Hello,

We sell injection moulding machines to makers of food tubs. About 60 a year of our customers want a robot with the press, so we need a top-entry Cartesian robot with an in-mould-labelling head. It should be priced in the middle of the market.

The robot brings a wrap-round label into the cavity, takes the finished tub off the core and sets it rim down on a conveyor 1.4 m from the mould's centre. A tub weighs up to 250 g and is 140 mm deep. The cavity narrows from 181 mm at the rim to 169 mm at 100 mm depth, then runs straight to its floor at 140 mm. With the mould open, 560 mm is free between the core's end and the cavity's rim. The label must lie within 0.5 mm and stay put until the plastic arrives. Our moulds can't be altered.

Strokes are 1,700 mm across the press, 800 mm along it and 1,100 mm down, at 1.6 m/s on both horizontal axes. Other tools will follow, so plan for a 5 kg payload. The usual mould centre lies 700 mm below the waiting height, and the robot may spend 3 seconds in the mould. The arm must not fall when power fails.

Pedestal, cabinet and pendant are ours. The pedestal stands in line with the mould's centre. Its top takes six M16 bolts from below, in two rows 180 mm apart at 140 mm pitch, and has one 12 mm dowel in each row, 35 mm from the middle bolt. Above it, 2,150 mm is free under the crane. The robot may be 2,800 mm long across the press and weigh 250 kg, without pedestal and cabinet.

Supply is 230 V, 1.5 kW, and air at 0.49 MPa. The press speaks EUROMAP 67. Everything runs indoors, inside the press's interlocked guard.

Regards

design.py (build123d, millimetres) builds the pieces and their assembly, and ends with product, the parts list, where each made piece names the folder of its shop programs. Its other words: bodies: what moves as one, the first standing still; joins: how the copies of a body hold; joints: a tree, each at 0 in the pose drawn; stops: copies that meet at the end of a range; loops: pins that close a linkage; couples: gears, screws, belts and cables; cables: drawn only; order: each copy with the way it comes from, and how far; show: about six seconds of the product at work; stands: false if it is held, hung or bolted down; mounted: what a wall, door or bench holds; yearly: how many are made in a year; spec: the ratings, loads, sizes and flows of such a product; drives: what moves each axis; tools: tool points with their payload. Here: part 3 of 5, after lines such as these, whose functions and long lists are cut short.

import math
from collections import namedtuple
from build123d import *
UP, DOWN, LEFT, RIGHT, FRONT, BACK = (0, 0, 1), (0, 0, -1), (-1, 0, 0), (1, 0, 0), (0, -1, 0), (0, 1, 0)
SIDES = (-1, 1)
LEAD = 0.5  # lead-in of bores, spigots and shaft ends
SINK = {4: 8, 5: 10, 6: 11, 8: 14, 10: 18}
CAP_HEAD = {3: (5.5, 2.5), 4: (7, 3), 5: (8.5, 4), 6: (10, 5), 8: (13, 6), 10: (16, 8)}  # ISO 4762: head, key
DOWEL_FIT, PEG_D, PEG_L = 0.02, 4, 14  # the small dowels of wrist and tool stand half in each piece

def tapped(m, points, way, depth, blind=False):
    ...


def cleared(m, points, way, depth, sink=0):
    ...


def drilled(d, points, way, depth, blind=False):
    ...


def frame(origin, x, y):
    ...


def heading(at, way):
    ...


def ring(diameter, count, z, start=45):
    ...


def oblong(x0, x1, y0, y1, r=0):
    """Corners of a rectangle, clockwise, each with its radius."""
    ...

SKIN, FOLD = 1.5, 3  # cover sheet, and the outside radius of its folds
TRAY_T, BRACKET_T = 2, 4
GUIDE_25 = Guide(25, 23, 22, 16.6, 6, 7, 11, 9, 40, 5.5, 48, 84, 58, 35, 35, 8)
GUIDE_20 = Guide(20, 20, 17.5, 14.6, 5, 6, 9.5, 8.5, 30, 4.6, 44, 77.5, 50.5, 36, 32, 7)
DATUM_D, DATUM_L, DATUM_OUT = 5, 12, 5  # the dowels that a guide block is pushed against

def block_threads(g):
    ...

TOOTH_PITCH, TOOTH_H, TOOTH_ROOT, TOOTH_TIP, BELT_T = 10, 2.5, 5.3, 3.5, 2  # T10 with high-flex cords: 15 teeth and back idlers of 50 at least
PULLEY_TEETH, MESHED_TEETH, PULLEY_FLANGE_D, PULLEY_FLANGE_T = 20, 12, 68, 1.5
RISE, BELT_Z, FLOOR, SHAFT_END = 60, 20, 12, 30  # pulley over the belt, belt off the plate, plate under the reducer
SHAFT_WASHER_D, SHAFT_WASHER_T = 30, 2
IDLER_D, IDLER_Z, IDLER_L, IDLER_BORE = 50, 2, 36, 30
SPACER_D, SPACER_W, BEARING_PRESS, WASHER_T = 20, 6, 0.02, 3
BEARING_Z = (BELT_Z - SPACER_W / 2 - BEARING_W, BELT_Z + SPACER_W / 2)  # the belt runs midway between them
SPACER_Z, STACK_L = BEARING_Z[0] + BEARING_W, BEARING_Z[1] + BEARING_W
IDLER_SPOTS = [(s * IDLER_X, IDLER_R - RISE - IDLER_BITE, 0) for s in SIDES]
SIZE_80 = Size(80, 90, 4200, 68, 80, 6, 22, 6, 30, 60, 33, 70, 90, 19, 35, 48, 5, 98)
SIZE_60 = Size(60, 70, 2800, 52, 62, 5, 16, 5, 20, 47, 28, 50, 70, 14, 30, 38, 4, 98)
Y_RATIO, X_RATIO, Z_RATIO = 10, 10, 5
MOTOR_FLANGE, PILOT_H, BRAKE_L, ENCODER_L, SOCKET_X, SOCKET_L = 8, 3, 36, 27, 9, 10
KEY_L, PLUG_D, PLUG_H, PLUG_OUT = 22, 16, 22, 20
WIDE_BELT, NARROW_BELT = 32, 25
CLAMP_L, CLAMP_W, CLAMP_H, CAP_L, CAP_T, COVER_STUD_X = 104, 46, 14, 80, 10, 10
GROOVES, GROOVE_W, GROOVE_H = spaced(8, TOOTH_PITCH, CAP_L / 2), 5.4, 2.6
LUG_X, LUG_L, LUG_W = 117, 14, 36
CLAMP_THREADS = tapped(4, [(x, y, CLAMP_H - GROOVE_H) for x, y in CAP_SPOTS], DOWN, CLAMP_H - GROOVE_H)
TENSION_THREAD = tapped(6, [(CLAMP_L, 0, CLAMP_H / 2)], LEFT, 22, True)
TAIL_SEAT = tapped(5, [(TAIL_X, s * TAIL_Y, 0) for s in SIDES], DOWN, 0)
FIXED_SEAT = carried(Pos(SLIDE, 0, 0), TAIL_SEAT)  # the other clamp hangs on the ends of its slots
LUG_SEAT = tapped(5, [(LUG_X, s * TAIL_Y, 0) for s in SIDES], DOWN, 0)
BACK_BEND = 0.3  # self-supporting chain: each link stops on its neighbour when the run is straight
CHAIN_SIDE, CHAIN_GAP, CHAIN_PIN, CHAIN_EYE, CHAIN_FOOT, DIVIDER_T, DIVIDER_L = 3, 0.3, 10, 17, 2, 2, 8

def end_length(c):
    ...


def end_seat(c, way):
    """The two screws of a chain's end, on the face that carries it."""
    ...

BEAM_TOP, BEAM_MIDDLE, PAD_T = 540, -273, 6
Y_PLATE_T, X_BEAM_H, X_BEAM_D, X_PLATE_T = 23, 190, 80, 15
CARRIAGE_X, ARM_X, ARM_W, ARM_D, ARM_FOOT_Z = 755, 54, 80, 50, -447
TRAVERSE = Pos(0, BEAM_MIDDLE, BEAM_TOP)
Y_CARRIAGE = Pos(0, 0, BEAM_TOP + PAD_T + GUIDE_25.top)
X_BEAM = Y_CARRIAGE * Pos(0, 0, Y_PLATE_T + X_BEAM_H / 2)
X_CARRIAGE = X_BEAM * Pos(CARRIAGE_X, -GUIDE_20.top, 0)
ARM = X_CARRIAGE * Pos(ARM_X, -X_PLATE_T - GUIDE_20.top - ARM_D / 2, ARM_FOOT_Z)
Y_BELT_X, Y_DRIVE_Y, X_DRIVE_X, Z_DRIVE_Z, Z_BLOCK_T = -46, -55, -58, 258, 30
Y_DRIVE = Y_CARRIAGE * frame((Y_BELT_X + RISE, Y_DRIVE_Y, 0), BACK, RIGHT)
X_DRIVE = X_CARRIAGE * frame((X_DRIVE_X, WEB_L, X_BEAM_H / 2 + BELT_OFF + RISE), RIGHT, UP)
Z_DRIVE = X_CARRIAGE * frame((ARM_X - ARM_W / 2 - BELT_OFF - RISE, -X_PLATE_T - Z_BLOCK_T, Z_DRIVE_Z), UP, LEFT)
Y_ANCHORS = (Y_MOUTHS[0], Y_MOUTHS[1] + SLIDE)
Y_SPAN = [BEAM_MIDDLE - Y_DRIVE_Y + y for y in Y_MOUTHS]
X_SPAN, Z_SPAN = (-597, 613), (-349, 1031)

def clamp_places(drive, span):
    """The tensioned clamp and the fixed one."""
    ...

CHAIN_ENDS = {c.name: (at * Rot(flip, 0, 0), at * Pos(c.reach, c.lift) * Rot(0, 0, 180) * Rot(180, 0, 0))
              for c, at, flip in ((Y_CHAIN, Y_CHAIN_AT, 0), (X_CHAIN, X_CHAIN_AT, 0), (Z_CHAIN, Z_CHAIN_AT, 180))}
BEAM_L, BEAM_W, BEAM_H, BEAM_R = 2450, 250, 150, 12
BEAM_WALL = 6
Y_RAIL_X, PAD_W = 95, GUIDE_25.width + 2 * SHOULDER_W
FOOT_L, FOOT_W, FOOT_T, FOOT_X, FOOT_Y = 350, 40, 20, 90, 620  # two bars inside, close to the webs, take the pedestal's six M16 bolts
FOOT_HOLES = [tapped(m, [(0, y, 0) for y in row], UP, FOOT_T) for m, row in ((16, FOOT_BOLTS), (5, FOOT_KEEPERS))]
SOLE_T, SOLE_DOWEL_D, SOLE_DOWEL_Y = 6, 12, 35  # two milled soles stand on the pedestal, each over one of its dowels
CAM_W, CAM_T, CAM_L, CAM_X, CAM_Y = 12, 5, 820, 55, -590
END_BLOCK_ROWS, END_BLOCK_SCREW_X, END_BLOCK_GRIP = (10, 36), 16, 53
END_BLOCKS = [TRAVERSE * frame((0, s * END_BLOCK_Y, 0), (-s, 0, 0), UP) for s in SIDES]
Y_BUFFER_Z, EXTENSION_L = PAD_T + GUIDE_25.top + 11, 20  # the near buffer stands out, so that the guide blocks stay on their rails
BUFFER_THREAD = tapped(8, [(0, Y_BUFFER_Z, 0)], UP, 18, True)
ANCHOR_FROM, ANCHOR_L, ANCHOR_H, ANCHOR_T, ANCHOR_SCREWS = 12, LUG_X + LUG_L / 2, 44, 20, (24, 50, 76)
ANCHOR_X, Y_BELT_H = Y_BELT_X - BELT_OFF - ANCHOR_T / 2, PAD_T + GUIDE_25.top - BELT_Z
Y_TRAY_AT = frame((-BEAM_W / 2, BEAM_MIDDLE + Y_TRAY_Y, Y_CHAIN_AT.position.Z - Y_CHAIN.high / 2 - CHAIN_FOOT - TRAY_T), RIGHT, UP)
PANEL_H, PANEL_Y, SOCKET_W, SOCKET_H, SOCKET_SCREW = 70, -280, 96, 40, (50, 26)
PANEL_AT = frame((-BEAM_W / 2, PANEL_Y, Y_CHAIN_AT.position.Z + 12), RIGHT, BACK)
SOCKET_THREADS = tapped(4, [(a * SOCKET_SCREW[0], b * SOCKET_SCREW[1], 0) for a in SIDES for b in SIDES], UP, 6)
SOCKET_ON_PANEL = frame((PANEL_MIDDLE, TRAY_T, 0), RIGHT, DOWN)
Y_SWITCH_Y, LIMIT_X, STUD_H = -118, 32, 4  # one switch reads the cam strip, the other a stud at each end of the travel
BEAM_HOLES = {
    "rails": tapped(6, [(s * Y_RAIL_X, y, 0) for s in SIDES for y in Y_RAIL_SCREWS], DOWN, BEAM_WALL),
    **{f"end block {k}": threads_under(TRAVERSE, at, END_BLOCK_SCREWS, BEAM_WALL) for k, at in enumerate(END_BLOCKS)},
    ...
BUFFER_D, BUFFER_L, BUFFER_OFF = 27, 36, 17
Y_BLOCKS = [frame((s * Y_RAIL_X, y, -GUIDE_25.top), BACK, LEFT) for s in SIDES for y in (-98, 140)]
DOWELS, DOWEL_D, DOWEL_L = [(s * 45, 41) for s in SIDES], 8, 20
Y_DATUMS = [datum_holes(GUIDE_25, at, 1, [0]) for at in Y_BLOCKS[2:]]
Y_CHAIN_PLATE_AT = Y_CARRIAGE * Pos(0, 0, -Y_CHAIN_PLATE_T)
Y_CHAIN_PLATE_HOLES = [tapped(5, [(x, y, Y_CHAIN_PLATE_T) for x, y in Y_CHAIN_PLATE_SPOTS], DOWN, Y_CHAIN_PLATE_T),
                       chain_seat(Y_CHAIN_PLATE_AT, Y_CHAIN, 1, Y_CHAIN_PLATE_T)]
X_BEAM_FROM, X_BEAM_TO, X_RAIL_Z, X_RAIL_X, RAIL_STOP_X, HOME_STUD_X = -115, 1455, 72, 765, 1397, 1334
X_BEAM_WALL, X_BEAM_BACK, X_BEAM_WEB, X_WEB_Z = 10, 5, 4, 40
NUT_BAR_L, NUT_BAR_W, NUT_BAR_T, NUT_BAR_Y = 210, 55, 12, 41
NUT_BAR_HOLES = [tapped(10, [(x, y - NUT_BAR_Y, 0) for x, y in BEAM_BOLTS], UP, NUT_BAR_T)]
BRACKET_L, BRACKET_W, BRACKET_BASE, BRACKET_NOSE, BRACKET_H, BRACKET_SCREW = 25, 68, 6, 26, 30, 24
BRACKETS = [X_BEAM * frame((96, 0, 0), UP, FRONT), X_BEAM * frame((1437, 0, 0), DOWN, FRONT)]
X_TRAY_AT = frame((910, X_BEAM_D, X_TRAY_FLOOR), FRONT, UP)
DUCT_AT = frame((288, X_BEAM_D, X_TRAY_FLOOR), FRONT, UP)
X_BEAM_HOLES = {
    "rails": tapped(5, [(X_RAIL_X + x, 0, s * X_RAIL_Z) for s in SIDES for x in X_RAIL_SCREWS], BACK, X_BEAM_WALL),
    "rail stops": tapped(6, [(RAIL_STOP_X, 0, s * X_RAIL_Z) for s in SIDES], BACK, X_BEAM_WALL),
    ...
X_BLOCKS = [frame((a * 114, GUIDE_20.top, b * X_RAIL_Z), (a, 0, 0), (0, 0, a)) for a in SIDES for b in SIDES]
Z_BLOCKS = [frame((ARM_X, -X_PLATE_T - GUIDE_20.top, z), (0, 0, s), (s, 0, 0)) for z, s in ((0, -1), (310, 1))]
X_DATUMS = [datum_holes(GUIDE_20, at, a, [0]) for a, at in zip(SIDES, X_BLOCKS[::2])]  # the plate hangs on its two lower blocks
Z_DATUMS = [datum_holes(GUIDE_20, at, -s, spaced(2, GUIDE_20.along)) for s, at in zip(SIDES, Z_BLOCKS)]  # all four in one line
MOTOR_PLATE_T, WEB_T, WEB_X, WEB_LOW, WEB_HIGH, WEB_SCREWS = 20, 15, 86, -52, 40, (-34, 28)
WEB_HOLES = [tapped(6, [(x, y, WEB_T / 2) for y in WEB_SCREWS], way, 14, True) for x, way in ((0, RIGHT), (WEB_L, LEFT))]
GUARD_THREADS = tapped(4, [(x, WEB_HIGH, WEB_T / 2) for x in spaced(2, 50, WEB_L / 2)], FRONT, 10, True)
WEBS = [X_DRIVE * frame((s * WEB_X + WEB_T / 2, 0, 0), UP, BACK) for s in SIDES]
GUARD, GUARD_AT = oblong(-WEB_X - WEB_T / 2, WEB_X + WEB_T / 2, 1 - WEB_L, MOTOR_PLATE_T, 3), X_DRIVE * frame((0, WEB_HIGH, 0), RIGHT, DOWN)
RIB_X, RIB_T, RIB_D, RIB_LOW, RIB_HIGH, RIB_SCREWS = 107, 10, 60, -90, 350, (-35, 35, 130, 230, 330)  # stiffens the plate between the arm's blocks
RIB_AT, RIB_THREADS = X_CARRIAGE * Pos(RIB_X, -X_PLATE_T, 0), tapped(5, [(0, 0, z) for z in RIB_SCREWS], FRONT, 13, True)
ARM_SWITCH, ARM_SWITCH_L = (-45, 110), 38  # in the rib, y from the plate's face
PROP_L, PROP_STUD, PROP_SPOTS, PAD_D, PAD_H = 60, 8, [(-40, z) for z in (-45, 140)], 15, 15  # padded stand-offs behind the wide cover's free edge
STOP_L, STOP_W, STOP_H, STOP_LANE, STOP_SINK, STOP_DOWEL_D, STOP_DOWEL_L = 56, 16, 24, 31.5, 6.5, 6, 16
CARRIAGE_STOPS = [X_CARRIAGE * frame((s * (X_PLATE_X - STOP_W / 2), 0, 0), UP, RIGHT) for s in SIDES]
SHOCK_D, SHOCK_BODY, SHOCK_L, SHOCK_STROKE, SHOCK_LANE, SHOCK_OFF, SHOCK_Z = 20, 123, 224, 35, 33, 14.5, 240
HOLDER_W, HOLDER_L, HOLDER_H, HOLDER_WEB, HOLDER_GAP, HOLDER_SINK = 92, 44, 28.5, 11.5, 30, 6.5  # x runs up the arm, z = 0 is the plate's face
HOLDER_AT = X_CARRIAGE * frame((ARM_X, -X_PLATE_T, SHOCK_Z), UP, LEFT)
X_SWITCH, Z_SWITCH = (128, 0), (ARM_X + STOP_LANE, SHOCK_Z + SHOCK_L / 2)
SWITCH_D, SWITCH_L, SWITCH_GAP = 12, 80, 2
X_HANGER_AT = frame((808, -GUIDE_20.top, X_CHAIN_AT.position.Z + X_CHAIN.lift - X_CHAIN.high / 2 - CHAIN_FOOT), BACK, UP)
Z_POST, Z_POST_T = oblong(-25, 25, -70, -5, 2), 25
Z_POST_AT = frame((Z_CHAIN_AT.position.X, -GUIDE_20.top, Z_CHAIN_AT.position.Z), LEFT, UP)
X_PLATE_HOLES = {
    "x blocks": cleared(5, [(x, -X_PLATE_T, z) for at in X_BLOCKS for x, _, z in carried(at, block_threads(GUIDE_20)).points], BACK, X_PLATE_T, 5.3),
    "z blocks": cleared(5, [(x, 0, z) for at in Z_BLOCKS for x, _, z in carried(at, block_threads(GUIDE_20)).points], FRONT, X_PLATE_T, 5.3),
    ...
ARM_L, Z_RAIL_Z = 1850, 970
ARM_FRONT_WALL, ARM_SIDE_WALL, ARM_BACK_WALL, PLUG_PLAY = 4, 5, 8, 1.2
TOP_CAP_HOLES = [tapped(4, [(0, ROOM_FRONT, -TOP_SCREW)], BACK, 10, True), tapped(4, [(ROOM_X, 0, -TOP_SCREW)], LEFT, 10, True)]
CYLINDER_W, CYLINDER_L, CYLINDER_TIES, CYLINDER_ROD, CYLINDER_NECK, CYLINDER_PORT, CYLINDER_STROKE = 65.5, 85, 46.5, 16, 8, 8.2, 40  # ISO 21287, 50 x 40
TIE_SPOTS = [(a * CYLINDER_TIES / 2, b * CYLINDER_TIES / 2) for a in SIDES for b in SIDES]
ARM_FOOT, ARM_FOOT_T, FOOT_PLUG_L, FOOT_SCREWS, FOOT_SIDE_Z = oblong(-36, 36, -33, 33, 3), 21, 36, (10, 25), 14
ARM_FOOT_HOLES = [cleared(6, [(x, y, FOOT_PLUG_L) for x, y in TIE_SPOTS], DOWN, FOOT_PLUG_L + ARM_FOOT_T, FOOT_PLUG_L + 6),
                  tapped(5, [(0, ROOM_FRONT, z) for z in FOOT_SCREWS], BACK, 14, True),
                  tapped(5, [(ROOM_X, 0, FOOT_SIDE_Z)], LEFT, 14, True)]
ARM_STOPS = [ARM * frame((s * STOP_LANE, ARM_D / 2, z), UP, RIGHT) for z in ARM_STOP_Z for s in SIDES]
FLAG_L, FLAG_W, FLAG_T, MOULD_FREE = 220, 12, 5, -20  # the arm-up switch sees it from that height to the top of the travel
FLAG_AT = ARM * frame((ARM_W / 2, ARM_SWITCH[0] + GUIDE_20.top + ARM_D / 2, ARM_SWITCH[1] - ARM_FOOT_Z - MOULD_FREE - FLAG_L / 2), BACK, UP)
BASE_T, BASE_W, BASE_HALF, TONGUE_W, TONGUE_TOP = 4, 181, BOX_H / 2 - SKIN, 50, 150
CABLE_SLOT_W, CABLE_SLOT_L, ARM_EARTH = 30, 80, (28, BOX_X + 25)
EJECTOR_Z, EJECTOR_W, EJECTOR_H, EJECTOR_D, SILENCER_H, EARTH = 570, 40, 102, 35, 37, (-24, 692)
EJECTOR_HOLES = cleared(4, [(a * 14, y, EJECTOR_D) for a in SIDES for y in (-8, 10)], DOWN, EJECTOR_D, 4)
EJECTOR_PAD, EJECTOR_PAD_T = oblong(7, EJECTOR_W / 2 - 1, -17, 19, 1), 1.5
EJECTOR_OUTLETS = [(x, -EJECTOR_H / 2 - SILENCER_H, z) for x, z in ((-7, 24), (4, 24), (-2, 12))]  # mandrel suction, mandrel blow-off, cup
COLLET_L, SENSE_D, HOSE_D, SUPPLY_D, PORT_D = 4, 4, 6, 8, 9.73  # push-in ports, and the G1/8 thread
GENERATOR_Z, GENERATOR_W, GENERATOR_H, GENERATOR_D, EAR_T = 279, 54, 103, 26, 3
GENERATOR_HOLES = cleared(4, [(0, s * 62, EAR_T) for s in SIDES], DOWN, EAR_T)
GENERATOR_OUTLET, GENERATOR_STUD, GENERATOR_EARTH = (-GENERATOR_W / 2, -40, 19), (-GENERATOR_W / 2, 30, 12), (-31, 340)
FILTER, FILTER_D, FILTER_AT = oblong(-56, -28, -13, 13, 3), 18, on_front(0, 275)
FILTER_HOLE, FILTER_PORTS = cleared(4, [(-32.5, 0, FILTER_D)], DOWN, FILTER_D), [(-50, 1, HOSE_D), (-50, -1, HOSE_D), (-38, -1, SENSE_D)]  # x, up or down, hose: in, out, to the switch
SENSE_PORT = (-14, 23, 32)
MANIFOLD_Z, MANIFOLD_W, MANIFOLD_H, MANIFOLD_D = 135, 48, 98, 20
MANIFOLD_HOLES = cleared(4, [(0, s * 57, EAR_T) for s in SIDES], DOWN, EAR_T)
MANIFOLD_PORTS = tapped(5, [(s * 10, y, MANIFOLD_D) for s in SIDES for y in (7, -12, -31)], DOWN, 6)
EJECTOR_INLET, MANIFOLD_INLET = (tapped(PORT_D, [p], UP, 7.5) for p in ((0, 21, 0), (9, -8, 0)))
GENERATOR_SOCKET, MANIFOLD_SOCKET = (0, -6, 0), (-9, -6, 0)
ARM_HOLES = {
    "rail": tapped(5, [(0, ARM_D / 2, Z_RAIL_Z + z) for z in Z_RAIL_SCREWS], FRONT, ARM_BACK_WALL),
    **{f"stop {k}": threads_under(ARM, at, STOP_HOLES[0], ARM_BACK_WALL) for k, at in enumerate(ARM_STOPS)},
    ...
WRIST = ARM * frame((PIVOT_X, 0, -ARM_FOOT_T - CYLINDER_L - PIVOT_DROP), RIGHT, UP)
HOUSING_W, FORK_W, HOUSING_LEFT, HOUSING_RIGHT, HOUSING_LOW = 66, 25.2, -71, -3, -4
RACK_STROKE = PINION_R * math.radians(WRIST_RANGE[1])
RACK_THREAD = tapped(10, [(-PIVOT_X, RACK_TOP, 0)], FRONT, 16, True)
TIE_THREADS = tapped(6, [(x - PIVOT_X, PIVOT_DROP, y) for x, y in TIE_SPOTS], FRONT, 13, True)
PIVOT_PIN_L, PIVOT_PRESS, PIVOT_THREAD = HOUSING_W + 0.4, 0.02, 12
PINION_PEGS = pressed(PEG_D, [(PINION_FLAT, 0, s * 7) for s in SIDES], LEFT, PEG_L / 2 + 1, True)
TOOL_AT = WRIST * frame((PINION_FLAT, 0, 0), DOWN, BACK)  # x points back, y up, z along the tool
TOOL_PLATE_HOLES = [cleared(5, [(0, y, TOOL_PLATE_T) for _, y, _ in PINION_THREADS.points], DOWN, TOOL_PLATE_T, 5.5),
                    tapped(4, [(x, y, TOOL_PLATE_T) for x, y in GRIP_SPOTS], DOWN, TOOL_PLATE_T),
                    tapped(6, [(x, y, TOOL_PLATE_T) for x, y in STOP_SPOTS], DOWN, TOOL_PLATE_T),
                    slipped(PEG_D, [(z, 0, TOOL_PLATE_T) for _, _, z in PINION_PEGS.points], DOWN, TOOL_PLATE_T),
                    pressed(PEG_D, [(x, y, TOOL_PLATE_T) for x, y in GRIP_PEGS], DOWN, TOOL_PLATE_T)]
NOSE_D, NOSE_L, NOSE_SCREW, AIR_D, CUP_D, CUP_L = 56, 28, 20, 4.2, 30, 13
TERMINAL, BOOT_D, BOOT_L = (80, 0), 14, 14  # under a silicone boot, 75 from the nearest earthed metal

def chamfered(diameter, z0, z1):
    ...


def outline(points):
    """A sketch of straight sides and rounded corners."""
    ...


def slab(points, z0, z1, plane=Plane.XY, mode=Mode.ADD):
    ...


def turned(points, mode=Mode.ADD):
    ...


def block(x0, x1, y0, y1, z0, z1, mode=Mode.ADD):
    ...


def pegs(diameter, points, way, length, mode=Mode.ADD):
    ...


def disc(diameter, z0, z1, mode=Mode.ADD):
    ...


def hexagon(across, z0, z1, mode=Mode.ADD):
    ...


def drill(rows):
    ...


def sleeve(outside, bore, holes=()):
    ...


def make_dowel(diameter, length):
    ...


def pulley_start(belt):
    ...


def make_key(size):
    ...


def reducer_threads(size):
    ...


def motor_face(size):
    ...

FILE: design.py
def hub_screw(size):
    """The thread of the clamp screw, beyond the slit of the input hub."""
    return tapped(size.clamp, [(size.motor_shaft / 2 + 1.4 * size.clamp, -0.75, motor_face(size) + 14)], FRONT, 12)


def make_reducer(size):
    face, half = motor_face(size), size.square / 2
    with BuildPart() as case:
        disc(size.pilot, -FLOOR, PILOT_H - FLOOR)
        disc(size.outside, -FLOOR - size.body, -FLOOR)
        slab(oblong(-half, half, -half, half, 6), face, face + size.adapter)
        disc(size.collar + 0.06, -FLOOR - 16, 0, Mode.SUBTRACT)
        disc(0.7 * size.square, -FLOOR - size.body + 10, -FLOOR - 16, Mode.SUBTRACT)
        disc(14.06, face, -FLOOR - 16, Mode.SUBTRACT)
        disc(size.hub + 6, face, -FLOOR - size.body + 5, Mode.SUBTRACT)
        disc(size.motor_pilot + 0.02, face, face + PILOT_H + 1, Mode.SUBTRACT)
        pegs(SINK[size.clamp], hub_screw(size).points, BACK, size.square, Mode.SUBTRACT)
        drill(reducer_threads(size))
    return case.part


def make_reducer_output(size, belt):
    with BuildPart() as output:
        disc(0.7 * size.square - 0.4, -FLOOR - 28, -FLOOR - 16.05)
        disc(size.collar, -FLOOR - 17, pulley_start(belt))
        turned([(0, 0), (size.shaft / 2, 0), (size.shaft / 2, SHAFT_END - LEAD), (size.shaft / 2 - LEAD, SHAFT_END), (0, SHAFT_END)])
        add(make_key(size), mode=Mode.SUBTRACT)
        disc(size.screw, SHAFT_END - 16, SHAFT_END, Mode.SUBTRACT)
    return output.part


def make_reducer_input(size):
    face, wall = motor_face(size), -FLOOR - size.body + 5
    (x, _, z), = hub_screw(size).points
    with BuildPart() as hub:
        disc(20, wall + 5.05, -FLOOR - 28.1)
        disc(14, wall - 1, wall + 6)
        disc(size.motor_shaft + 8, z, wall - 0.05)
        disc(size.hub, z - 7, z + 7)
        disc(size.motor_shaft, face, face + size.reach + 0.5, Mode.SUBTRACT)
        block(0, size.hub, -0.75, 0.75, z - 7, z + 9, Mode.SUBTRACT)
        drill([hub_screw(size), cleared(size.clamp, [(x, size.hub, z)], FRONT, size.hub, size.hub - 6)])
    return hub.part


def motor_outline(size):
    half, cut = size.square / 2, size.square - (size.motor_circle / 2 - size.screw) * math.sqrt(2)
    return [(x, y, 0) for a, b in ((1, 1), (1, -1), (-1, -1), (-1, 1)) for x, y in [(a * (half - cut), b * half), (a * half, b * (half - cut))][::a * b]]


def sockets(size, brake):
    """Power and encoder sockets, on the motor's -y side."""
    return [(SOCKET_X, -size.square / 2, 16 - size.stack), (-SOCKET_X, -size.square / 2, -size.stack - brake - ENCODER_L / 2)]


def make_motor_stator(size):
    half = size.square / 2
    with BuildPart() as stator:
        disc(size.motor_pilot, 0, PILOT_H)
        slab(oblong(-half, half, -half, half, 6), -MOTOR_FLANGE, 0)
        slab(motor_outline(size), -size.stack, -MOTOR_FLANGE)
        pegs(12, sockets(size, 0)[:1], FRONT, SOCKET_L)
        disc(size.motor_shaft + 0.06, -size.stack, PILOT_H, Mode.SUBTRACT)
        disc(half + 1, 16 - size.stack, -16, Mode.SUBTRACT)
        drill([cleared(size.screw, ring(size.motor_circle, 4, 0), DOWN, MOTOR_FLANGE)])
    return stator.part


def make_motor_rotor(size, brake):
    with BuildPart() as rotor:
        turned([(0, -size.stack - brake - 10), *chamfered(size.motor_shaft, -size.stack - brake - 10, size.reach), (0, size.reach)])
        disc(size.square / 2, 16.05 - size.stack, -16.05)
    return rotor.part


def make_motor_brake(size):
    with BuildPart() as brake:
        slab(motor_outline(size), -size.stack - BRAKE_L, -size.stack)
        disc(size.motor_shaft + 1, -size.stack - BRAKE_L, -size.stack, Mode.SUBTRACT)
    return brake.part


def make_motor_encoder(size):
    with BuildPart() as encoder:
        disc(0.8 * size.square, -ENCODER_L, 0)
        chamfer(encoder.edges().group_by(Axis.Z)[0], 3)
        block(-SOCKET_X - 9, -SOCKET_X + 9, -size.square / 2, 0, 3 - ENCODER_L, -3)
        pegs(12, [(-SOCKET_X, -size.square / 2, -ENCODER_L / 2)], FRONT, SOCKET_L)
        disc(size.motor_shaft + 1, -12, 0, Mode.SUBTRACT)
    return encoder.part


def make_angled_plug():
    with BuildPart() as plug:
        disc(PLUG_D, 0, PLUG_H)
        pegs(12, [(0, 0, PLUG_H - 7)], RIGHT, PLUG_OUT)
        disc(12, 0, SOCKET_L + 0.5, Mode.SUBTRACT)
    return plug.part


def make_switch(length):
    return make_dowel(SWITCH_D, length)


def make_absorber_body():
    return sleeve(chamfered(SHOCK_D, -SHOCK_BODY / 2, SHOCK_BODY / 2), 6.06)


def make_absorber_rod():
    with BuildPart() as rod:
        disc(6, SHOCK_BODY / 2 - 20, SHOCK_L / 2)
        disc(SHOCK_D - 2, SHOCK_BODY / 2 + SHOCK_STROKE, SHOCK_L / 2)
    return rod.part


def make_buffer():
    with BuildPart() as buffer:
        revolve(Plane.XZ * outline([(0, -16, 0), (4, -16, 0), (4, 0, 0), (BUFFER_D / 2, 0, 0), (BUFFER_D / 2, 4, 0), (4, BUFFER_L, 4), (0, BUFFER_L, 0)]), Axis.Z)
    return buffer.part


def make_stop_pad():
    with BuildPart() as pad:
        disc(PAD_D, 0, PAD_H)
        disc(4, -10, 0)
    return pad.part


def chain_cheeks(c, x0, x1, pivot, other, outer):
    """One layer of both side plates: round about its own pivot, and hollowed for the neighbour's plate."""
    r = c.high / 2
    inside = c.wide / 2 - (CHAIN_SIDE if outer else 2 * CHAIN_SIDE + CHAIN_GAP)
    with BuildSketch() as cheek:
        with Locations(((x0 + x1) / 2, 0)):
            Rectangle(x1 - x0, c.high)
        with Locations((other, 0)):
            Circle(r + LEAD, mode=Mode.SUBTRACT)
        with Locations((pivot, 0)):
            Circle(r)
            if outer:
                Circle(CHAIN_PIN / 2 + 0.1, mode=Mode.SUBTRACT)
    for z in (inside, -inside - CHAIN_SIDE):
        extrude(Pos(0, 0, z) * cheek.sketch, CHAIN_SIDE, dir=UP)
    for s in SIDES:
        if outer:
            pegs(CHAIN_EYE, [(pivot, 0, s * c.wide / 2)], (0, 0, -s), 1.5, Mode.SUBTRACT)
        else:
            pegs(CHAIN_PIN, [(pivot, 0, s * inside)], (0, 0, s), c.wide / 2 - inside - 0.5)


def chain_bar(c, x0, x1, y0, y1, short=0.5):
    block(x0, x1, y0, y1, short - c.wide / 2, c.wide / 2 - short)


def make_chain_link(c):
    r, half, spare = c.high / 2, c.pitch / 2, c.high / 4
    with BuildPart() as link:
        chain_cheeks(c, 0, c.pitch - spare, 0, c.pitch, True)
        chain_cheeks(c, spare, c.pitch, c.pitch, 0, False)
        chain_bar(c, half - c.inner_bar / 2, half + c.inner_bar / 2, r - 2.5, r)
        chain_bar(c, half - c.inner_bar / 2, half + c.inner_bar / 2, -r, 2.5 - r)
        chain_bar(c, half - c.outer_bar / 2, half + c.outer_bar / 2, -r, 2.5 - r, 2 * (CHAIN_SIDE + CHAIN_GAP))
        for z in c.dividers:  # with a shelf, they part the lines into six bays
            block(half - DIVIDER_L / 2, half + DIVIDER_L / 2, -r, r, z - DIVIDER_T / 2, z + DIVIDER_T / 2)
        if c.dividers:
            chain_bar(c, half - DIVIDER_L / 2, half + DIVIDER_L / 2, -DIVIDER_T / 2, DIVIDER_T / 2, 2 * (CHAIN_SIDE + CHAIN_GAP) + 1)
    return link.part


def make_chain_end(c, moving):
    way, r = (1 if moving else -1), c.high / 2
    with BuildPart() as end:
        chain_cheeks(c, *sorted((0, way * end_length(c))), 0, -way * c.pitch * 2, moving)
        chain_bar(c, way * (r + 2), way * end_length(c), -r - CHAIN_FOOT, 2 - r)
        drill([cleared(c.screw, end_seat(c, way).points, BACK, CHAIN_FOOT + 2)])
    return end.part


def make_base_socket():
    with BuildPart() as socket:
        slab(oblong(-56, 56, -32, 32, 3), 0, 6)
        slab(oblong(1 - SOCKET_W / 2, SOCKET_W / 2 - 1, 1 - SOCKET_H / 2, SOCKET_H / 2 - 1, 3), -12, 30)
        slab(oblong(4 - SOCKET_W / 2, SOCKET_W / 2 - 4, 4 - SOCKET_H / 2, SOCKET_H / 2 - 4, 2), 14, 30, mode=Mode.SUBTRACT)
        drill([SOCKET_THREADS])
    return socket.part


# ================================================================ bought pieces: pneumatics and tool
CYLINDER_PORTS = tapped(PORT_D, [(-10, -CYLINDER_W / 2, z) for z in (-CYLINDER_PORT - 2, CYLINDER_PORT + 2 - CYLINDER_L)], BACK, 7.5)
ELBOW_H, ELBOW_OUT = 13, 22
BRANCH_H, BRANCH_Z, PILOT_OUT = 14, 5, 14  # the pilot branch stands under the lower port's flow control
BRANCH_THREAD = tapped(PORT_D, [(0, 0, BRANCH_H)], DOWN, 6.5)
REED_Z, REED_L, REED_W = (-24, -62), 24, 5


def make_cylinder():
    half = CYLINDER_W / 2
    with BuildPart() as barrel:
        slab(oblong(-half, half, -half, half, 6), -CYLINDER_L, 0)
        for x, y in ((8, -half), (-half, -8), (-half, 8), (half, -8), (half, 8), (-8, half), (8, half)):  # switch grooves
            block(x - REED_W / 2 - (abs(x) > 8) * 2.5, x + REED_W / 2 + (abs(x) > 8) * 2.5, y - REED_W / 2 - (abs(y) > 8) * 2.5, y + REED_W / 2 + (abs(y) > 8) * 2.5, -CYLINDER_L, 0, Mode.SUBTRACT)
        disc(50, -CYLINDER_L + 16, -14, Mode.SUBTRACT)
        disc(CYLINDER_ROD + 0.06, -CYLINDER_L, -14, Mode.SUBTRACT)
        drill([drilled(6.8, [(x, y, 0) for x, y in TIE_SPOTS], DOWN, CYLINDER_L), CYLINDER_PORTS])
    return barrel.part


def make_cylinder_rod():
    end, piston = -CYLINDER_L - CYLINDER_NECK - RACK_STROKE, -14 - (CYLINDER_STROKE + RACK_STROKE) / 2
    with BuildPart() as rod:
        disc(49.9, piston - 15, piston)
        disc(CYLINDER_ROD, end, piston - 15)
        disc(10, end, end + 16, Mode.SUBTRACT)
    return rod.part


def make_reed_switch():
    with BuildPart() as reed:
        block(-CYLINDER_W / 2, REED_W - CYLINDER_W / 2, -REED_W / 2, REED_W / 2, -REED_L / 2, REED_L / 2)
    return reed.part


def make_elbow():
    with BuildPart() as elbow:
        disc(CYLINDER_PORTS.d, -6, 0)
        hexagon(13, 0, 5)
        disc(13, 5, 20)
        disc(7, 20, 26)
        pegs(11, [(0, 0, ELBOW_H)], RIGHT, ELBOW_OUT)
    return elbow.part


def make_check_valve():
    with BuildPart() as valve:
        add(make_elbow())
        disc(16, 5, 28)
        disc(8, 28, 32)  # the bleed's button
        pegs(9, [(0, 0, ELBOW_H)], BACK, PILOT_OUT - COLLET_L)
        collets(SENSE_D, [(0, PILOT_OUT - COLLET_L, ELBOW_H)], BACK)
    return valve.part


def make_pilot_branch():
    with BuildPart() as branch:
        disc(PORT_D, -6, 0)
        hexagon(14, 0, BRANCH_H)
        pegs(9, [(0, 0, BRANCH_Z)], RIGHT, PILOT_OUT - COLLET_L)
        collets(SENSE_D, [(PILOT_OUT - COLLET_L, 0, BRANCH_Z)], RIGHT)
        disc(5, -6, BRANCH_H, Mode.SUBTRACT)
        drill([BRANCH_THREAD])
    return branch.part


def make_supply_elbow():
    with BuildPart() as elbow:
        disc(PORT_D, -6, 0)
        hexagon(13, 0, 5)
        disc(14, 5, 21)
        pegs(13, [(0, 0, ELBOW_H)], RIGHT, ELBOW_OUT)
        pegs(SUPPLY_D, [(ELBOW_OUT, 0, ELBOW_H)], LEFT, 14, Mode.SUBTRACT)
    return elbow.part


def make_fitting():
    with BuildPart() as fitting:
        disc(5, -4, 0)
        hexagon(10, 0, 5)
        disc(10, 5, 12)
        disc(11, 12, 14)
        disc(6, 6, 14, Mode.SUBTRACT)
        disc(2.5, -4, 6, Mode.SUBTRACT)
    return fitting.part


def make_plugged_fitting():
    with BuildPart() as fitting:
        add(make_fitting())
        disc(6, 6, 18)
    return fitting.part


def make_cup():
    with BuildPart() as cup:
        turned([(1.2, -6), (2.5, -6), (2.5, 0), (9, 0), (CUP_D / 2 - 1, 4), (9, 7.5), (CUP_D / 2, CUP_L - 1), (CUP_D / 2, CUP_L), (7, 8.5), (1.2, 7)])
    return cup.part


def make_ejector():
    with BuildPart() as ejector:
        slab(oblong(-EJECTOR_W / 2, EJECTOR_W / 2, -EJECTOR_H / 2, EJECTOR_H / 2, 2), 0, EJECTOR_D)
        for y in (-22, 22):  # seams between ejector, valves and switch
            block(-EJECTOR_W, EJECTOR_W, y - 0.5, y + 0.5, EJECTOR_D - 1, EJECTOR_D, Mode.SUBTRACT)
        pegs(12, [(4, EJECTOR_H / 2, 24)], BACK, SOCKET_L)
        slab(EJECTOR_PAD, EJECTOR_D, EJECTOR_D + EJECTOR_PAD_T)
        pegs(SINK[4], EJECTOR_HOLES.points, UP, EJECTOR_PAD_T, Mode.SUBTRACT)
        drill([EJECTOR_HOLES, EJECTOR_INLET, drilled(6, [(-11, 33, EJECTOR_D), (13, -38, EJECTOR_D)], DOWN, 3)])
    return ejector.part


def collets(d, points, way):
    """Push-in ports for that hose."""
    pegs(d + 4, points, way, COLLET_L)
    pegs(d, [tuple(Vector(p) + Vector(way) * COLLET_L) for p in points], tuple(-Vector(way)), 12, Mode.SUBTRACT)


def make_silencer():
    low = -EJECTOR_H / 2 - SILENCER_H
    with BuildPart() as silencer:
        slab(oblong(1 - EJECTOR_W / 2, EJECTOR_W / 2 - 1, low, -EJECTOR_H / 2, 2), 0, EJECTOR_D)
        collets(HOSE_D, EJECTOR_OUTLETS, FRONT)
        drill([drilled(6, [(0, low + 15, EJECTOR_D)], DOWN, 3)])
    return silencer.part


def make_filter():
    with BuildPart() as body:
        slab(FILTER, 0, FILTER_D)
        for x, s, d in FILTER_PORTS:
            collets(d, [(x, s * FILTER[1][1], FILTER_D / 2)], (0, s, 0))
        drill([FILTER_HOLE])
    return body.part


def make_boot():
    bore = CAP_HEAD[4][0] - 0.5  # it is stretched over the terminal's head
    with BuildPart() as boot:
        turned([(bore / 2, 0), (BOOT_D / 2, 0), (BOOT_D / 2, BOOT_L / 2), (3.5, BOOT_L), (2, BOOT_L), (2, 4), (bore / 2, 4)])
    return boot.part


def make_straight_plug():
    return sleeve([(7.5, 0), (7.5, 12), (6.5, 13), (7.5, 16), (7.5, 40), (4, 56)], 0, [drilled(12, [(0, 0, 0)], UP, SOCKET_L + 0.5)])


def eared_box(wide, high, deep, holes):
    reach = holes.points[1][1] + 9
    with BuildPart() as box:
        slab(oblong(-wide / 2, wide / 2, -high / 2, high / 2, 5), 0, deep)
        fillet(box.edges().group_by(Axis.Z)[-1], 2)
        slab(oblong(-11, 11, -reach, reach, 9), 0, EAR_T)
        drill([holes])
    return box.part


def make_generator():
    with BuildPart() as generator:
        add(eared_box(GENERATOR_W, GENERATOR_H, GENERATOR_D, GENERATOR_HOLES))
        pegs(12, [GENERATOR_SOCKET], DOWN, SOCKET_L)
        pegs(8, [GENERATOR_OUTLET], LEFT, 3)
        pegs(7, [GENERATOR_STUD], LEFT, 3)
    return generator.part


def make_manifold():
    with BuildPart() as manifold:
        add(eared_box(MANIFOLD_W, MANIFOLD_H, MANIFOLD_D, MANIFOLD_HOLES))
        slab([(2 - MANIFOLD_W / 2, MANIFOLD_H / 2 - 5, 0), (2 - MANIFOLD_W / 2, MANIFOLD_H / 2 + 2, 3), (0, MANIFOLD_H / 2 + 20, 9),
              (MANIFOLD_W / 2 - 2, MANIFOLD_H / 2 + 2, 3), (MANIFOLD_W / 2 - 2, MANIFOLD_H / 2 - 5, 0)], 0, EAR_T)  # the upper ear is as wide as the body
        pegs(12, [MANIFOLD_SOCKET], DOWN, SOCKET_L)
        drill([MANIFOLD_HOLES, MANIFOLD_PORTS, MANIFOLD_INLET])
    return manifold.part


def make_vacuum_switch():
    with BuildPart() as switch:
        slab(oblong(-14, 16, 17, 47, 2), MANIFOLD_D, MANIFOLD_D + 24)
        slab(oblong(-11, 13, 26, 44, 1), MANIFOLD_D + 23.5, MANIFOLD_D + 24, mode=Mode.SUBTRACT)
        collets(SENSE_D, [SENSE_PORT], LEFT)
    return switch.part


def make_grommet(hole, wall):
    r = hole / 2
    return sleeve([(r, -wall - 2), (1.15 * r, -wall), (r, -wall), (r, 0), (r + 2.5, 0), (r + 2.5, 1.5), (r + 1, 2.5)], hole - 4)


def make_slot_grommet():
    wall = BASE_T + ARM_FRONT_WALL
    with BuildPart() as grommet:
        for more, z0, z1, mode in ((0, -wall, 0, Mode.ADD), (4, 0, 1.5, Mode.ADD), (1.6, -wall - 1.5, -wall, Mode.ADD), (-4, -wall - 1.5, 1.5, Mode.SUBTRACT)):
            with BuildSketch(Plane.XY.offset(z0)):
                SlotOverall(CABLE_SLOT_L + more, CABLE_SLOT_W + more, rotation=90)
            extrude(amount=z1 - z0, mode=mode)
    return grommet.part


# ================================================================ the robot, in the order in which it goes together
places, bodies, joins, joints, couples, loops, stack = {}, {"frame": []}, [], [], [], [], [[]]
STANDARDS = {"Cap screw": "ISO4762", "Button screw": "ISO7380", "Countersunk screw": "ISO10642", "Dowel": "ISO2338"}


def copies(piece, body, spots):
    names = []
    for at in spots if isinstance(spots, list) else [spots]:
        places.setdefault(piece, []).append(at)
        names.append(f"{piece}-{len(places[piece])}")
    bodies.setdefault(body, []).extend(names)
    return names


def step(names, way=None, travel=0, **how):
    stack[-1].append({"put": names, **({"from": list(way), "travel": travel} if way else {}), **how})
    return names


def put(piece, body, spots, way=None, travel=0, **how):
    return step(copies(piece, body, spots), way, travel, **how)


def aside():
    stack.append([])


def bring(group, way, travel):
    steps = stack.pop()
    stack[-1].append({"group": group, "steps": steps})
    step(["@" + group], way, travel)


def seats(at, row, grip=0):
    return [at * Location(Plane(origin=Vector(p) - Vector(row.way) * grip, z_dir=-Vector(row.way))) for p in row.points]


def screw_in(kind, length, body, at, row, grip):
    """Screws for a row of threads, through that thickness; in metal they are set with medium thread-locker."""
    return put(f"{kind} screw M{row.d}x{length}", body, seats(at, row, grip), heading(at, tuple(-Vector(row.way))), length + 12)


def press_dowels(d, length, out, host, body, at, row):
    """Dowels in a row of tight holes, standing that far out."""
    join("press", host, put(f"Dowel {d}x{length}", body, seats(at, row, out - length), heading(at, tuple(-Vector(row.way))), length + 5))


def join(kind, first, others):
    joins.extend([first, other, kind] for other in others)


def joint(name, kind, on, moves, at, axis, **more):
    joints.append({"name": name, "type": kind, "on": on, "moves": moves, "at": list(at.position), "axis": list(heading(at, axis)), **more})


def weld_cover(name, body, at, width, cheeks):
    """A shell and its cheeks, TIG-welded along their corners and ground flush."""
    aside()
    shell, = put(f"{name} shell", body, at)
    for piece, s in cheeks:
        join("weld", shell, put(piece, body, at * Pos(0, 0, s * width / 2 - SKIN * (s < 0)), heading(at, (0, 0, s)), 30))
    return shell

def fit_drive(axis, name, body, at, size, belt, ratio, turn, outlet, brake=0):
    """Reducer, pulley, idlers and motor on their plate. Gives the motor's parts and the places of its plugs."""
    out, back, wheel, rotor = heading(at, UP), heading(at, DOWN), f"{axis} pulley", f"{axis} rotor"
    case, = copies(f"{axis} reducer", body, at)
    shaft, = copies(f"{axis} reducer output", wheel, at)
    hub, = copies(f"{axis} reducer input", rotor, at)
    step([case, shaft, hub], back, 100)
    screw_in("Cap", 16, body, at, reducer_threads(size)[0], FLOOR - size.screw)
    put(f"Key {size.key}", wheel, at, heading(at, RIGHT), 20)
    pulley, = put(f"{axis} pulley", wheel, at, out, 50)
    put("Shaft washer", wheel, at * Pos(0, 0, SHAFT_END + LEAD), out, 20)
    screw_in("Cap", 16, wheel, at, tapped(size.screw, [(0, 0, SHAFT_END)], DOWN, 16), LEAD + SHAFT_WASHER_T)
    joint(wheel, "hinge", body, wheel, at * Pos(0, 0, -FLOOR), UP)
    couples.append({"follows": wheel, "drive": name, "ratio": -360 / (PULLEY_TEETH * TOOTH_PITCH), "between": [pulley, f"{axis} belt-1"], "belt": f"{axis} belt loop-1"})  # the belt is open, and the pulley climbs along it
    for k, p in enumerate(IDLER_SPOTS):
        here, idler = at * Pos(*p), f"{axis} idler {k + 1}"
        aside()
        roller, = put("Idler", idler, here)
        for z, way in zip(BEARING_Z, (back, out)):
            rings = copies("Bearing outer ring", idler, here * Pos(0, 0, z)) + copies("Bearing inner ring", body, here * Pos(0, 0, z))
            join("press", roller, step(rings, way, 30)[:1])
            if way == back:
                put("Idler spacer", body, here, out, 40)
        put("Idler pin", body, here, back, 40)
        bring(idler, out, 50)
        put("Thick washer", body, here * Pos(0, 0, STACK_L), out, 20)
        screw_in("Button", 55, body, at, tapped(8, [p], DOWN, 0), STACK_L + WASHER_T)
        joint(idler, "hinge", body, idler, here * Pos(0, 0, BELT_Z), UP)
        couples.append({"follows": idler, "drive": name, "ratio": math.degrees(2 / IDLER_D), "between": [roller, f"{axis} belt-1"], "friction": True})
    motor = at * Pos(0, 0, motor_face(size)) * Rot(0, 0, turn)
    parts = copies(f"{axis} motor stator", body, motor) + copies(f"{axis} motor rotor", rotor, motor)
    parts += copies(f"{axis} motor encoder", body, motor * Pos(0, 0, -size.stack - brake))
    step(parts + (copies(f"{axis} motor brake", body, motor) if brake else []), back, 60)
    screw_in("Cap", 20, body, at, reducer_threads(size)[1], MOTOR_FLANGE)
    put(f"Cap screw M{size.clamp}x16", rotor, seats(at, hub_screw(size), 6.75), heading(at, BACK), 60)
    join("clamp", hub, parts[1:2])
    plugs = [motor * Location(Plane(origin=p, x_dir=outlet, z_dir=FRONT)) for p in sockets(size, brake)]
    for piece, plug in zip(("Motor plug", "Encoder plug"), plugs):
        put(piece, body, plug, heading(motor, FRONT), 20)
    joint(rotor, "hinge", body, rotor, motor, UP)
    couples.append({"follows": rotor, "drive": wheel, "ratio": ratio, "between": [hub, shaft], "unit": True})
    return parts[:2], plugs


def fit_clamps(body, drive, span):
    """Both clamps, and the screw that draws one of them to tension the belt."""
    clamps = clamp_places(drive, span)
    out = heading(clamps[0], UP)
    put("Belt clamp", body, clamps, out, 20)
    for at, row in zip(clamps, (TAIL_SEAT, FIXED_SEAT)):
        put("Washer M5", body, seats(at, row, CLAMP_H), out, 20)
        screw_in("Cap", 25, body, at, row, CLAMP_H + 1)
    put("Tension lug", body, clamps[0] * Pos(LUG_X, 0, 0), out, 20)
    screw_in("Cap", 25, body, clamps[0], LUG_SEAT, CLAMP_H)
    screw_in("Cap", 35, body, clamps[0], TENSION_THREAD, LUG_X + LUG_L / 2 - CLAMP_L)
    return clamps


def thread_belt(axis, body, carriage, drive):
    step(copies(f"{axis} belt", body, drive) + copies(f"{axis} belt loop", carriage, drive), in_place="threaded")


def cap_clamps(body, clamps, cap="Clamp cap"):
    """The caps seat on the clamps and shut the belt's teeth into their grooves."""
    put(cap, body, [at * Pos(0, 0, CLAMP_H) for at in clamps], heading(clamps[0], UP), 20)
    for at in clamps:
        screw_in("Cap", 20, body, at, CLAMP_THREADS, GROOVE_H + CAP_T)


def fit_switch(body, tip, nut_at, piece="Home switch", length=SWITCH_L):
    """An inductive switch, its face at tip, locked by a nut. Gives the place of its plug, whose lead leaves along x."""
    put(piece, body, tip, heading(tip, UP), length)
    put("Switch nut", body, tip * Pos(0, 0, nut_at), heading(tip, UP), length)
    plug = tip * Pos(0, 0, length - SOCKET_L)
    put("Signal plug", body, plug, heading(tip, UP), 20)
    return plug


def fit_stop(host, body, link, at, holes, name):
    """A stop block on its dowel."""
    press_dowels(STOP_DOWEL_D, STOP_DOWEL_L, STOP_DOWEL_L / 2, host, body, link, holes[f"stop dowel {name}"])
    put("Stop block", body, at, heading(at, UP), 30)
    screw_in("Cap", 25, body, link, holes[f"stop {name}"], STOP_H - STOP_SINK)


def chain_angles(c, travel=0):
    """The slope of each link when the moving end stands that far along the chain's x."""
    start, top = c.links / 2, 180
    for _ in range(80):
        angles = [min(max(c.bend * (k + 1 - start), 0), top) for k in range(c.links)]
        x, y = (c.pitch * sum(f(math.radians(a)) for a in angles) for f in (math.cos, math.sin))
        start += (c.reach + travel - x) / (2 * c.pitch)
        top -= 0.7 * math.degrees((c.lift - y) / (c.pitch * max(angles.count(top), 2)))
    return angles


def chain_turns(c, travel=0):
    angles = chain_angles(c, travel)
    return [b - a for a, b in zip([0, *angles], angles)]


def fit_chain(c, at, fixed, moving, lengths, sheets):
    """The two ends, screwed down, with nuts where they stand on thin sheet, and the links snapped in between them."""
    for end, body, name, length, sheet in zip((0, 1), (fixed, moving), ("foot", "head"), lengths, sheets):
        here, row = CHAIN_ENDS[c.name][end], end_seat(c, 1 if end else -1)
        put(f"{c.name} chain {name}", body, here, heading(here, BACK), 60)
        screw_in("Button", length, body, here, row, CHAIN_FOOT + 2)
        if sheet:
            put("Lock nut M5", body, [place * Rot(180, 0, 0) for place in seats(here, row, -sheet)], heading(here, FRONT), 15)
    pivot, before, names, frames = Vector(0, 0), fixed, [], []
    for k, (angle, turn) in enumerate(zip(chain_angles(c), chain_turns(c))):
        here, body = at * Pos(pivot) * Rot(0, 0, angle), f"{c.name} link {k + 1}"
        names += copies(f"{c.name} chain link", body, here)
        joint(body, "hinge", before, body, here, UP, range=[-turn - (BACK_BEND if k else 1), c.bend - turn + 0.5], limp=True)
        pivot, before = pivot + Vector(c.pitch, 0).rotate(Axis.Z, angle), body
        frames.append((body, here))
    loops.append({"between": [before, moving], "at": list((at * Pos(pivot)).position), "axis": list(heading(at, UP))})
    for first in (0, 1):
        step(names[first::2], in_place="opened")  # the side plates spring over the pins
    return frames


# ---- traverse beam
beam, = put("Traverse beam", "frame", TRAVERSE)
join("weld", beam, put("Rail pad", "frame", [TRAVERSE * frame((s * Y_RAIL_X, 0, 0), (s, 0, 0), (0, s, 0)) for s in SIDES], UP, 30))  # stitch welds, MAG
SOLES = [TRAVERSE * Pos(s * FOOT_X, FOOT_Y, -BEAM_H - SOLE_T) for s in SIDES]
join("weld", beam, put("Sole", "frame", SOLES, DOWN, 30))
for at in (sole * Pos(0, 0, SOLE_T + BEAM_WALL) for sole in SOLES):
    put("Foot bar", "frame", at, BACK, 800)
    screw_in("Countersunk", 25, "frame", at, FOOT_HOLES[1], SOLE_T + BEAM_WALL)
put("Y rail", "frame", [TRAVERSE * frame((s * Y_RAIL_X, 0, PAD_T), BACK, LEFT) for s in SIDES], UP, 40)
screw_in("Cap", 25, "frame", TRAVERSE, BEAM_HOLES["rails"], PAD_T + GUIDE_25.height - GUIDE_25.sink)
put("Guide block 25", "traverse carriage", [Y_CARRIAGE * at for at in Y_BLOCKS], FRONT, 1800)
put("Cam strip", "frame", TRAVERSE * Pos(CAM_X, CAM_Y, 0), UP, 20)
screw_in("Countersunk", 12, "frame", TRAVERSE, BEAM_HOLES["cam"], CAM_T)
put("Home stud", "frame", seats(TRAVERSE, BEAM_HOLES["studs"]), UP, 20)
put("Belt anchor", "frame", [TRAVERSE * frame((ANCHOR_X - s * ANCHOR_T / 2, y, 0), (0, s, 0), UP) for s, y in zip(SIDES, Y_ANCHORS)], UP, 50)
screw_in("Cap", 45, "frame", TRAVERSE, BEAM_HOLES["anchors"], ANCHOR_H - 7)
y_clamps = fit_clamps("frame", Y_DRIVE, Y_SPAN)
put("Y chain tray", "frame", Y_TRAY_AT, LEFT, 30)
screw_in("Button", 10, "frame", TRAVERSE, BEAM_HOLES["tray"], TRAY_T)
put("Connector panel", "frame", PANEL_AT, LEFT, 30)
screw_in("Button", 10, "frame", TRAVERSE, BEAM_HOLES["panel"], TRAY_T)
SOCKET_AT = PANEL_AT * SOCKET_ON_PANEL
put("Base socket", "frame", SOCKET_AT, BACK, 60)
screw_in("Button", 8, "frame", SOCKET_AT, SOCKET_THREADS, TRAY_T)
screw_in("Button", 8, "frame", TRAVERSE, BEAM_HOLES["earth"], 0)

# ---- traverse carriage with its drive and the crosswise beam
Y = "traverse carriage"
aside()
y_plate, = put("Y carriage plate", Y, Y_CARRIAGE)
join("press", y_plate, put("Dowel", Y, [Y_CARRIAGE * Pos(x, y, Y_PLATE_T - 11) for x, y in DOWELS], UP, 30))
for row in Y_DATUMS:
    press_dowels(DATUM_D, DATUM_L, DATUM_OUT, y_plate, Y, Y_CARRIAGE, row)
put("Crosswise beam", Y, X_BEAM, UP, 30)
NUT_BAR_AT = X_BEAM * Pos(0, NUT_BAR_Y, X_BEAM_WALL - X_BEAM_H / 2)
put("Nut bar", Y, NUT_BAR_AT, LEFT, 240)
screw_in("Cap", 35, Y, NUT_BAR_AT, NUT_BAR_HOLES[0], X_BEAM_WALL + Y_PLATE_T - 11)
put("Y chain plate", Y, Y_CHAIN_PLATE_AT, DOWN, 20)
screw_in("Cap", 30, Y, Y_CHAIN_PLATE_AT, Y_CHAIN_PLATE_HOLES[0], Y_PLATE_T)
y_motor, y_plugs = fit_drive("Y", "traverse", Y, Y_DRIVE, SIZE_80, WIDE_BELT, Y_RATIO, 0, UP)
thread_belt("Y", "frame", Y, Y_DRIVE)  # on the bench, with the pulley in the open; its ends drop into the clamps with the carriage
bring("traverse carriage", UP, 80)
for at in Y_BLOCKS:
    screw_in("Cap", 20, Y, Y_CARRIAGE * at, block_threads(GUIDE_25), Y_PLATE_T - 10)
cap_clamps("frame", y_clamps)
y_switches = []
for x, high, turn in ((CAM_X, CAM_T, 0), (LIMIT_X, STUD_H, 180)):
    tip = high + SWITCH_GAP - PAD_T - GUIDE_25.top
    y_switches.append(fit_switch(Y, Y_CARRIAGE * Pos(x, Y_SWITCH_Y, tip) * Rot(0, 0, turn), Y_PLATE_T - tip))
put("End block", "frame", END_BLOCKS, UP, 90)
for k in range(2):
    screw_in("Cap", 60, "frame", TRAVERSE, BEAM_HOLES[f"end block {k}"], END_BLOCK_GRIP)
near, far = (seats(at, BUFFER_THREAD)[0] for at in END_BLOCKS)
put("Buffer extension", "frame", near, BACK, 30)
for at in (near * Pos(0, 0, EXTENSION_L), far):
    put("Buffer", "frame", at, heading(at, UP), 30)
put("X rail", Y, [X_BEAM * frame((X_RAIL_X, 0, s * X_RAIL_Z), RIGHT, UP) for s in SIDES], FRONT, 30)
screw_in("Cap", 20, Y, X_BEAM, X_BEAM_HOLES["rails"], GUIDE_20.height - GUIDE_20.sink)
X = "crosswise carriage"
put("Guide block 20", X, [X_CARRIAGE * at for at in X_BLOCKS], RIGHT, 850)
put("X chain tray", Y, X_TRAY_AT, BACK, 30)
screw_in("Button", 10, Y, X_BEAM, X_BEAM_HOLES["tray"], TRAY_T)
put("Cable duct", Y, DUCT_AT, BACK, 30)
screw_in("Button", 10, Y, X_BEAM, X_BEAM_HOLES["duct"], TRAY_T)

# ---- crosswise carriage with the X and Z drives
aside()
x_plate, = put("X carriage plate", X, X_CARRIAGE)
for row in (*X_DATUMS, *Z_DATUMS):
    press_dowels(DATUM_D, DATUM_L, DATUM_OUT, x_plate, X, X_CARRIAGE, row)
put("Guide block 20", X, [X_CARRIAGE * at for at in Z_BLOCKS], FRONT, 40)  # pushed against their dowels
for at in Z_BLOCKS:
    screw_in("Cap", 16, X, X_CARRIAGE * at, block_threads(GUIDE_20), X_PLATE_T - 5.3)
put("Carriage rib", X, RIB_AT, FRONT, 30)
screw_in("Cap", 20, X, RIB_AT, RIB_THREADS, X_PLATE_T - 5.3)
props = seats(X_CARRIAGE, X_PLATE_HOLES["props"])
put("Cover stand-off", X, props, FRONT, 20)
put("Stop pad", X, [at * Pos(0, 0, PROP_L) for at in props], FRONT, 20)
for k, at in enumerate(CARRIAGE_STOPS):
    fit_stop(x_plate, X, X_CARRIAGE, at, X_PLATE_HOLES, k)
aside()
put("X motor plate", X, X_DRIVE)
x_motor, x_plugs = fit_drive("X", "crosswise", X, X_DRIVE, SIZE_60, NARROW_BELT, X_RATIO, 90, UP)
put("Drive web", X, WEBS, FRONT, 60)
for at in WEBS:
    screw_in("Cap", 25, X, at, WEB_HOLES[0], MOTOR_PLATE_T - 6.5)
put("Pulley guard", X, GUARD_AT, UP, 20)
for at in WEBS:
    screw_in("Button", 8, X, at, GUARD_THREADS, SKIN)
bring("crosswise drive", BACK, 60)
for at in WEBS:
    screw_in("Cap", 20, X, at, WEB_HOLES[1], X_PLATE_T - 6.5)
press_dowels(STOP_DOWEL_D, STOP_DOWEL_L, STOP_DOWEL_L / 2, x_plate, X, X_CARRIAGE, X_PLATE_HOLES["holder dowels"])
aside()
put("Absorber holder", X, HOLDER_AT)
for at in (HOLDER_AT * frame((0, s * SHOCK_LANE, SHOCK_OFF), BACK, UP) for s in SIDES):
    step(copies("Shock absorber", X, at) + copies("Shock absorber rod", X, [at, at * Rot(180, 0, 0)]), DOWN, 150)
    put("Absorber nut", X, at * Pos(0, 0, -HOLDER_L / 2) * Rot(180, 0, 0), DOWN, 100)
bring("shock absorbers", FRONT, 50)
screw_in("Cap", 16, X, X_CARRIAGE, X_PLATE_HOLES["holder"], HOLDER_WEB - HOLDER_SINK)
put("Z drive block", X, Z_DRIVE, FRONT, 40)
screw_in("Cap", 35, X, X_CARRIAGE, X_PLATE_HOLES["z drive"], Z_BLOCK_T - 6.5)
put("Z chain post", X, Z_POST_AT, BACK, 30)
screw_in("Cap", 30, X, X_CARRIAGE, X_PLATE_HOLES["post"], Z_POST_T - 5.5)
put("X chain hanger", X, X_HANGER_AT, BACK, 30)
screw_in("Cap", 16, X, X_CARRIAGE, X_PLATE_HOLES["hanger"], BRACKET_T)
z_motor, z_plugs = fit_drive("Z", "vertical", X, Z_DRIVE, SIZE_80, WIDE_BELT, Z_RATIO, 90, LEFT, BRAKE_L)
X_SWITCH_TIP, Z_SWITCH_TIP = GUIDE_20.top - STUD_H - SWITCH_GAP, STOP_H + SWITCH_GAP - GUIDE_20.top - X_PLATE_T
z_switch = fit_switch(X, X_CARRIAGE * frame((Z_SWITCH[0], Z_SWITCH_TIP, Z_SWITCH[1]), LEFT, UP), -Z_SWITCH_TIP)
bring("crosswise carriage", FRONT, 320)
for at in X_BLOCKS:  # the blocks have aligned themselves on their rails
    screw_in("Cap", 16, X, X_CARRIAGE * at, block_threads(GUIDE_20), X_PLATE_T - 5.3)
x_switch = fit_switch(X, X_CARRIAGE * frame((X_SWITCH[0], X_SWITCH_TIP, X_SWITCH[1]), UP, LEFT), X_SWITCH_TIP + X_PLATE_T)
ARM_SWITCH_TIP = ARM_X + ARM_W / 2 + FLAG_T + SWITCH_GAP - RIB_X
arm_switch = fit_switch(X, RIB_AT * frame((ARM_SWITCH_TIP, *ARM_SWITCH), UP, FRONT), RIB_T / 2 - ARM_SWITCH_TIP, "Arm-up switch", ARM_SWITCH_L)
x_clamps = fit_clamps(Y, X_DRIVE, X_SPAN)
thread_belt("X", Y, X, X_DRIVE)
cap_clamps(Y, x_clamps, "Narrow clamp cap")
put("Washer M6", Y, seats(X_BEAM, X_BEAM_HOLES["rail stops"]), FRONT, 20)
screw_in("Cap", 12, Y, X_BEAM, X_BEAM_HOLES["rail stops"], 1.6)
put("Home stud", Y, seats(X_BEAM, X_BEAM_HOLES["stud"]), FRONT, 20)
put("Buffer bracket", Y, BRACKETS, FRONT, 40)
for name in ("root bracket", "end bracket"):
    screw_in("Cap", 16, Y, X_BEAM, X_BEAM_HOLES[name], BRACKET_BASE)

# ---- arm
aside()
tube, = put("Arm tube", "arm", ARM)
put("Z rail", "arm", ARM * frame((0, ARM_D / 2, Z_RAIL_Z), UP, RIGHT), BACK, 30)
screw_in("Cap", 20, "arm", ARM, ARM_HOLES["rail"], GUIDE_20.height - GUIDE_20.sink)
put("Arm flag", "arm", FLAG_AT, RIGHT, 20)
screw_in("Countersunk", 12, "arm", ARM, ARM_HOLES["flag"], FLAG_T)
for k in (0, 1):
    fit_stop(tube, "arm", ARM, ARM_STOPS[k], ARM_HOLES, k)
bring("arm", DOWN, 1550)
for k in (2, 3):
    fit_stop(tube, "arm", ARM, ARM_STOPS[k], ARM_HOLES, k)
z_clamps = fit_clamps("arm", Z_DRIVE, Z_SPAN)
thread_belt("Z", "arm", X, Z_DRIVE)
cap_clamps("arm", z_clamps)
TOP_AT = ARM * Pos(0, 0, ARM_L)
put("Arm top cap", "arm", TOP_AT, UP, 30)
for row, wall in zip(TOP_CAP_HOLES, (ARM_FRONT_WALL, ARM_SIDE_WALL)):
    screw_in("Button", 12, "arm", TOP_AT, row, wall)

# ---- wrist
CYLINDER_AT = ARM * Pos(0, 0, -ARM_FOOT_T)
aside()
housing, = put("Wrist housing", "arm", WRIST)
for s in SIDES:
    join("press", housing, put("Pivot bush", "arm", WRIST * Rot(90 + 90 * s, 0, 0) * Pos(0, 0, -HOUSING_W / 2), (0, -s, 0), 30))
aside()
barrel, = copies("Wrist cylinder", "arm", CYLINDER_AT)
rod, = copies("Wrist cylinder rod", "rack", CYLINDER_AT)
REEDS = [CYLINDER_AT * Pos(0, -8, REED_Z[0]), CYLINDER_AT * Pos(0, 8, REED_Z[1])]
step([barrel, rod, *copies("Reed switch", "arm", REEDS)])
put("Rack stud", "rack", seats(WRIST, RACK_THREAD, 13), DOWN, 30)
rack, = put("Wrist rack", "rack", WRIST, DOWN, 30)
bring("wrist cylinder", UP, 130)
put("Arm foot", "arm", ARM, UP, 20)
screw_in("Cap", 110, "arm", WRIST, TIE_THREADS, CYLINDER_L + ARM_FOOT_T - 6)
pinion, = put("Wrist pinion", "gripper", WRIST, RIGHT, 60)
join("press", pinion, put("Pivot pin", "gripper", WRIST, FRONT, 80))
for s in SIDES:
    row = tapped(6, [(0, 0, s * PIVOT_PIN_L / 2)], (0, 0, -s), PIVOT_THREAD)
    put("Washer M6", "gripper", seats(WRIST, row), (0, -s, 0), 20)
    screw_in("Cap", 12, "gripper", WRIST, row, 1.6)
ELBOWS = [CYLINDER_AT * Location(Plane(origin=p, x_dir=(-1, 0, rise), z_dir=FRONT)) * Pos(0, 0, out) for p, rise, out in zip(CYLINDER_PORTS.points, (-0.5, 0.3), (0, BRANCH_H))]
BRANCH_AT = CYLINDER_AT * Location(Plane(origin=CYLINDER_PORTS.points[1], x_dir=(1, 0, 2), z_dir=FRONT))
put("Check valve", "arm", ELBOWS[0], FRONT, 20)  # keeps the wrist level when the air fails
put("Pilot branch", "arm", BRANCH_AT, FRONT, 20)
put("Flow control", "arm", ELBOWS[1], FRONT, 20)
bring("wrist", DOWN, 60)
screw_in("Button", 16, "arm", ARM, ARM_FOOT_HOLES[1], ARM_FRONT_WALL)
screw_in("Button", 16, "arm", ARM, ARM_FOOT_HOLES[2], ARM_SIDE_WALL)

# ---- gripper
press_dowels(PEG_D, PEG_L, PEG_L / 2, pinion, "gripper", WRIST, PINION_PEGS)
aside()
tool_plate, = put("Tool plate", "gripper", TOOL_AT)
press_dowels(PEG_D, PEG_L, PEG_L / 2, tool_plate, "gripper", TOOL_AT, TOOL_PLATE_HOLES[4])
wrist_stops = []
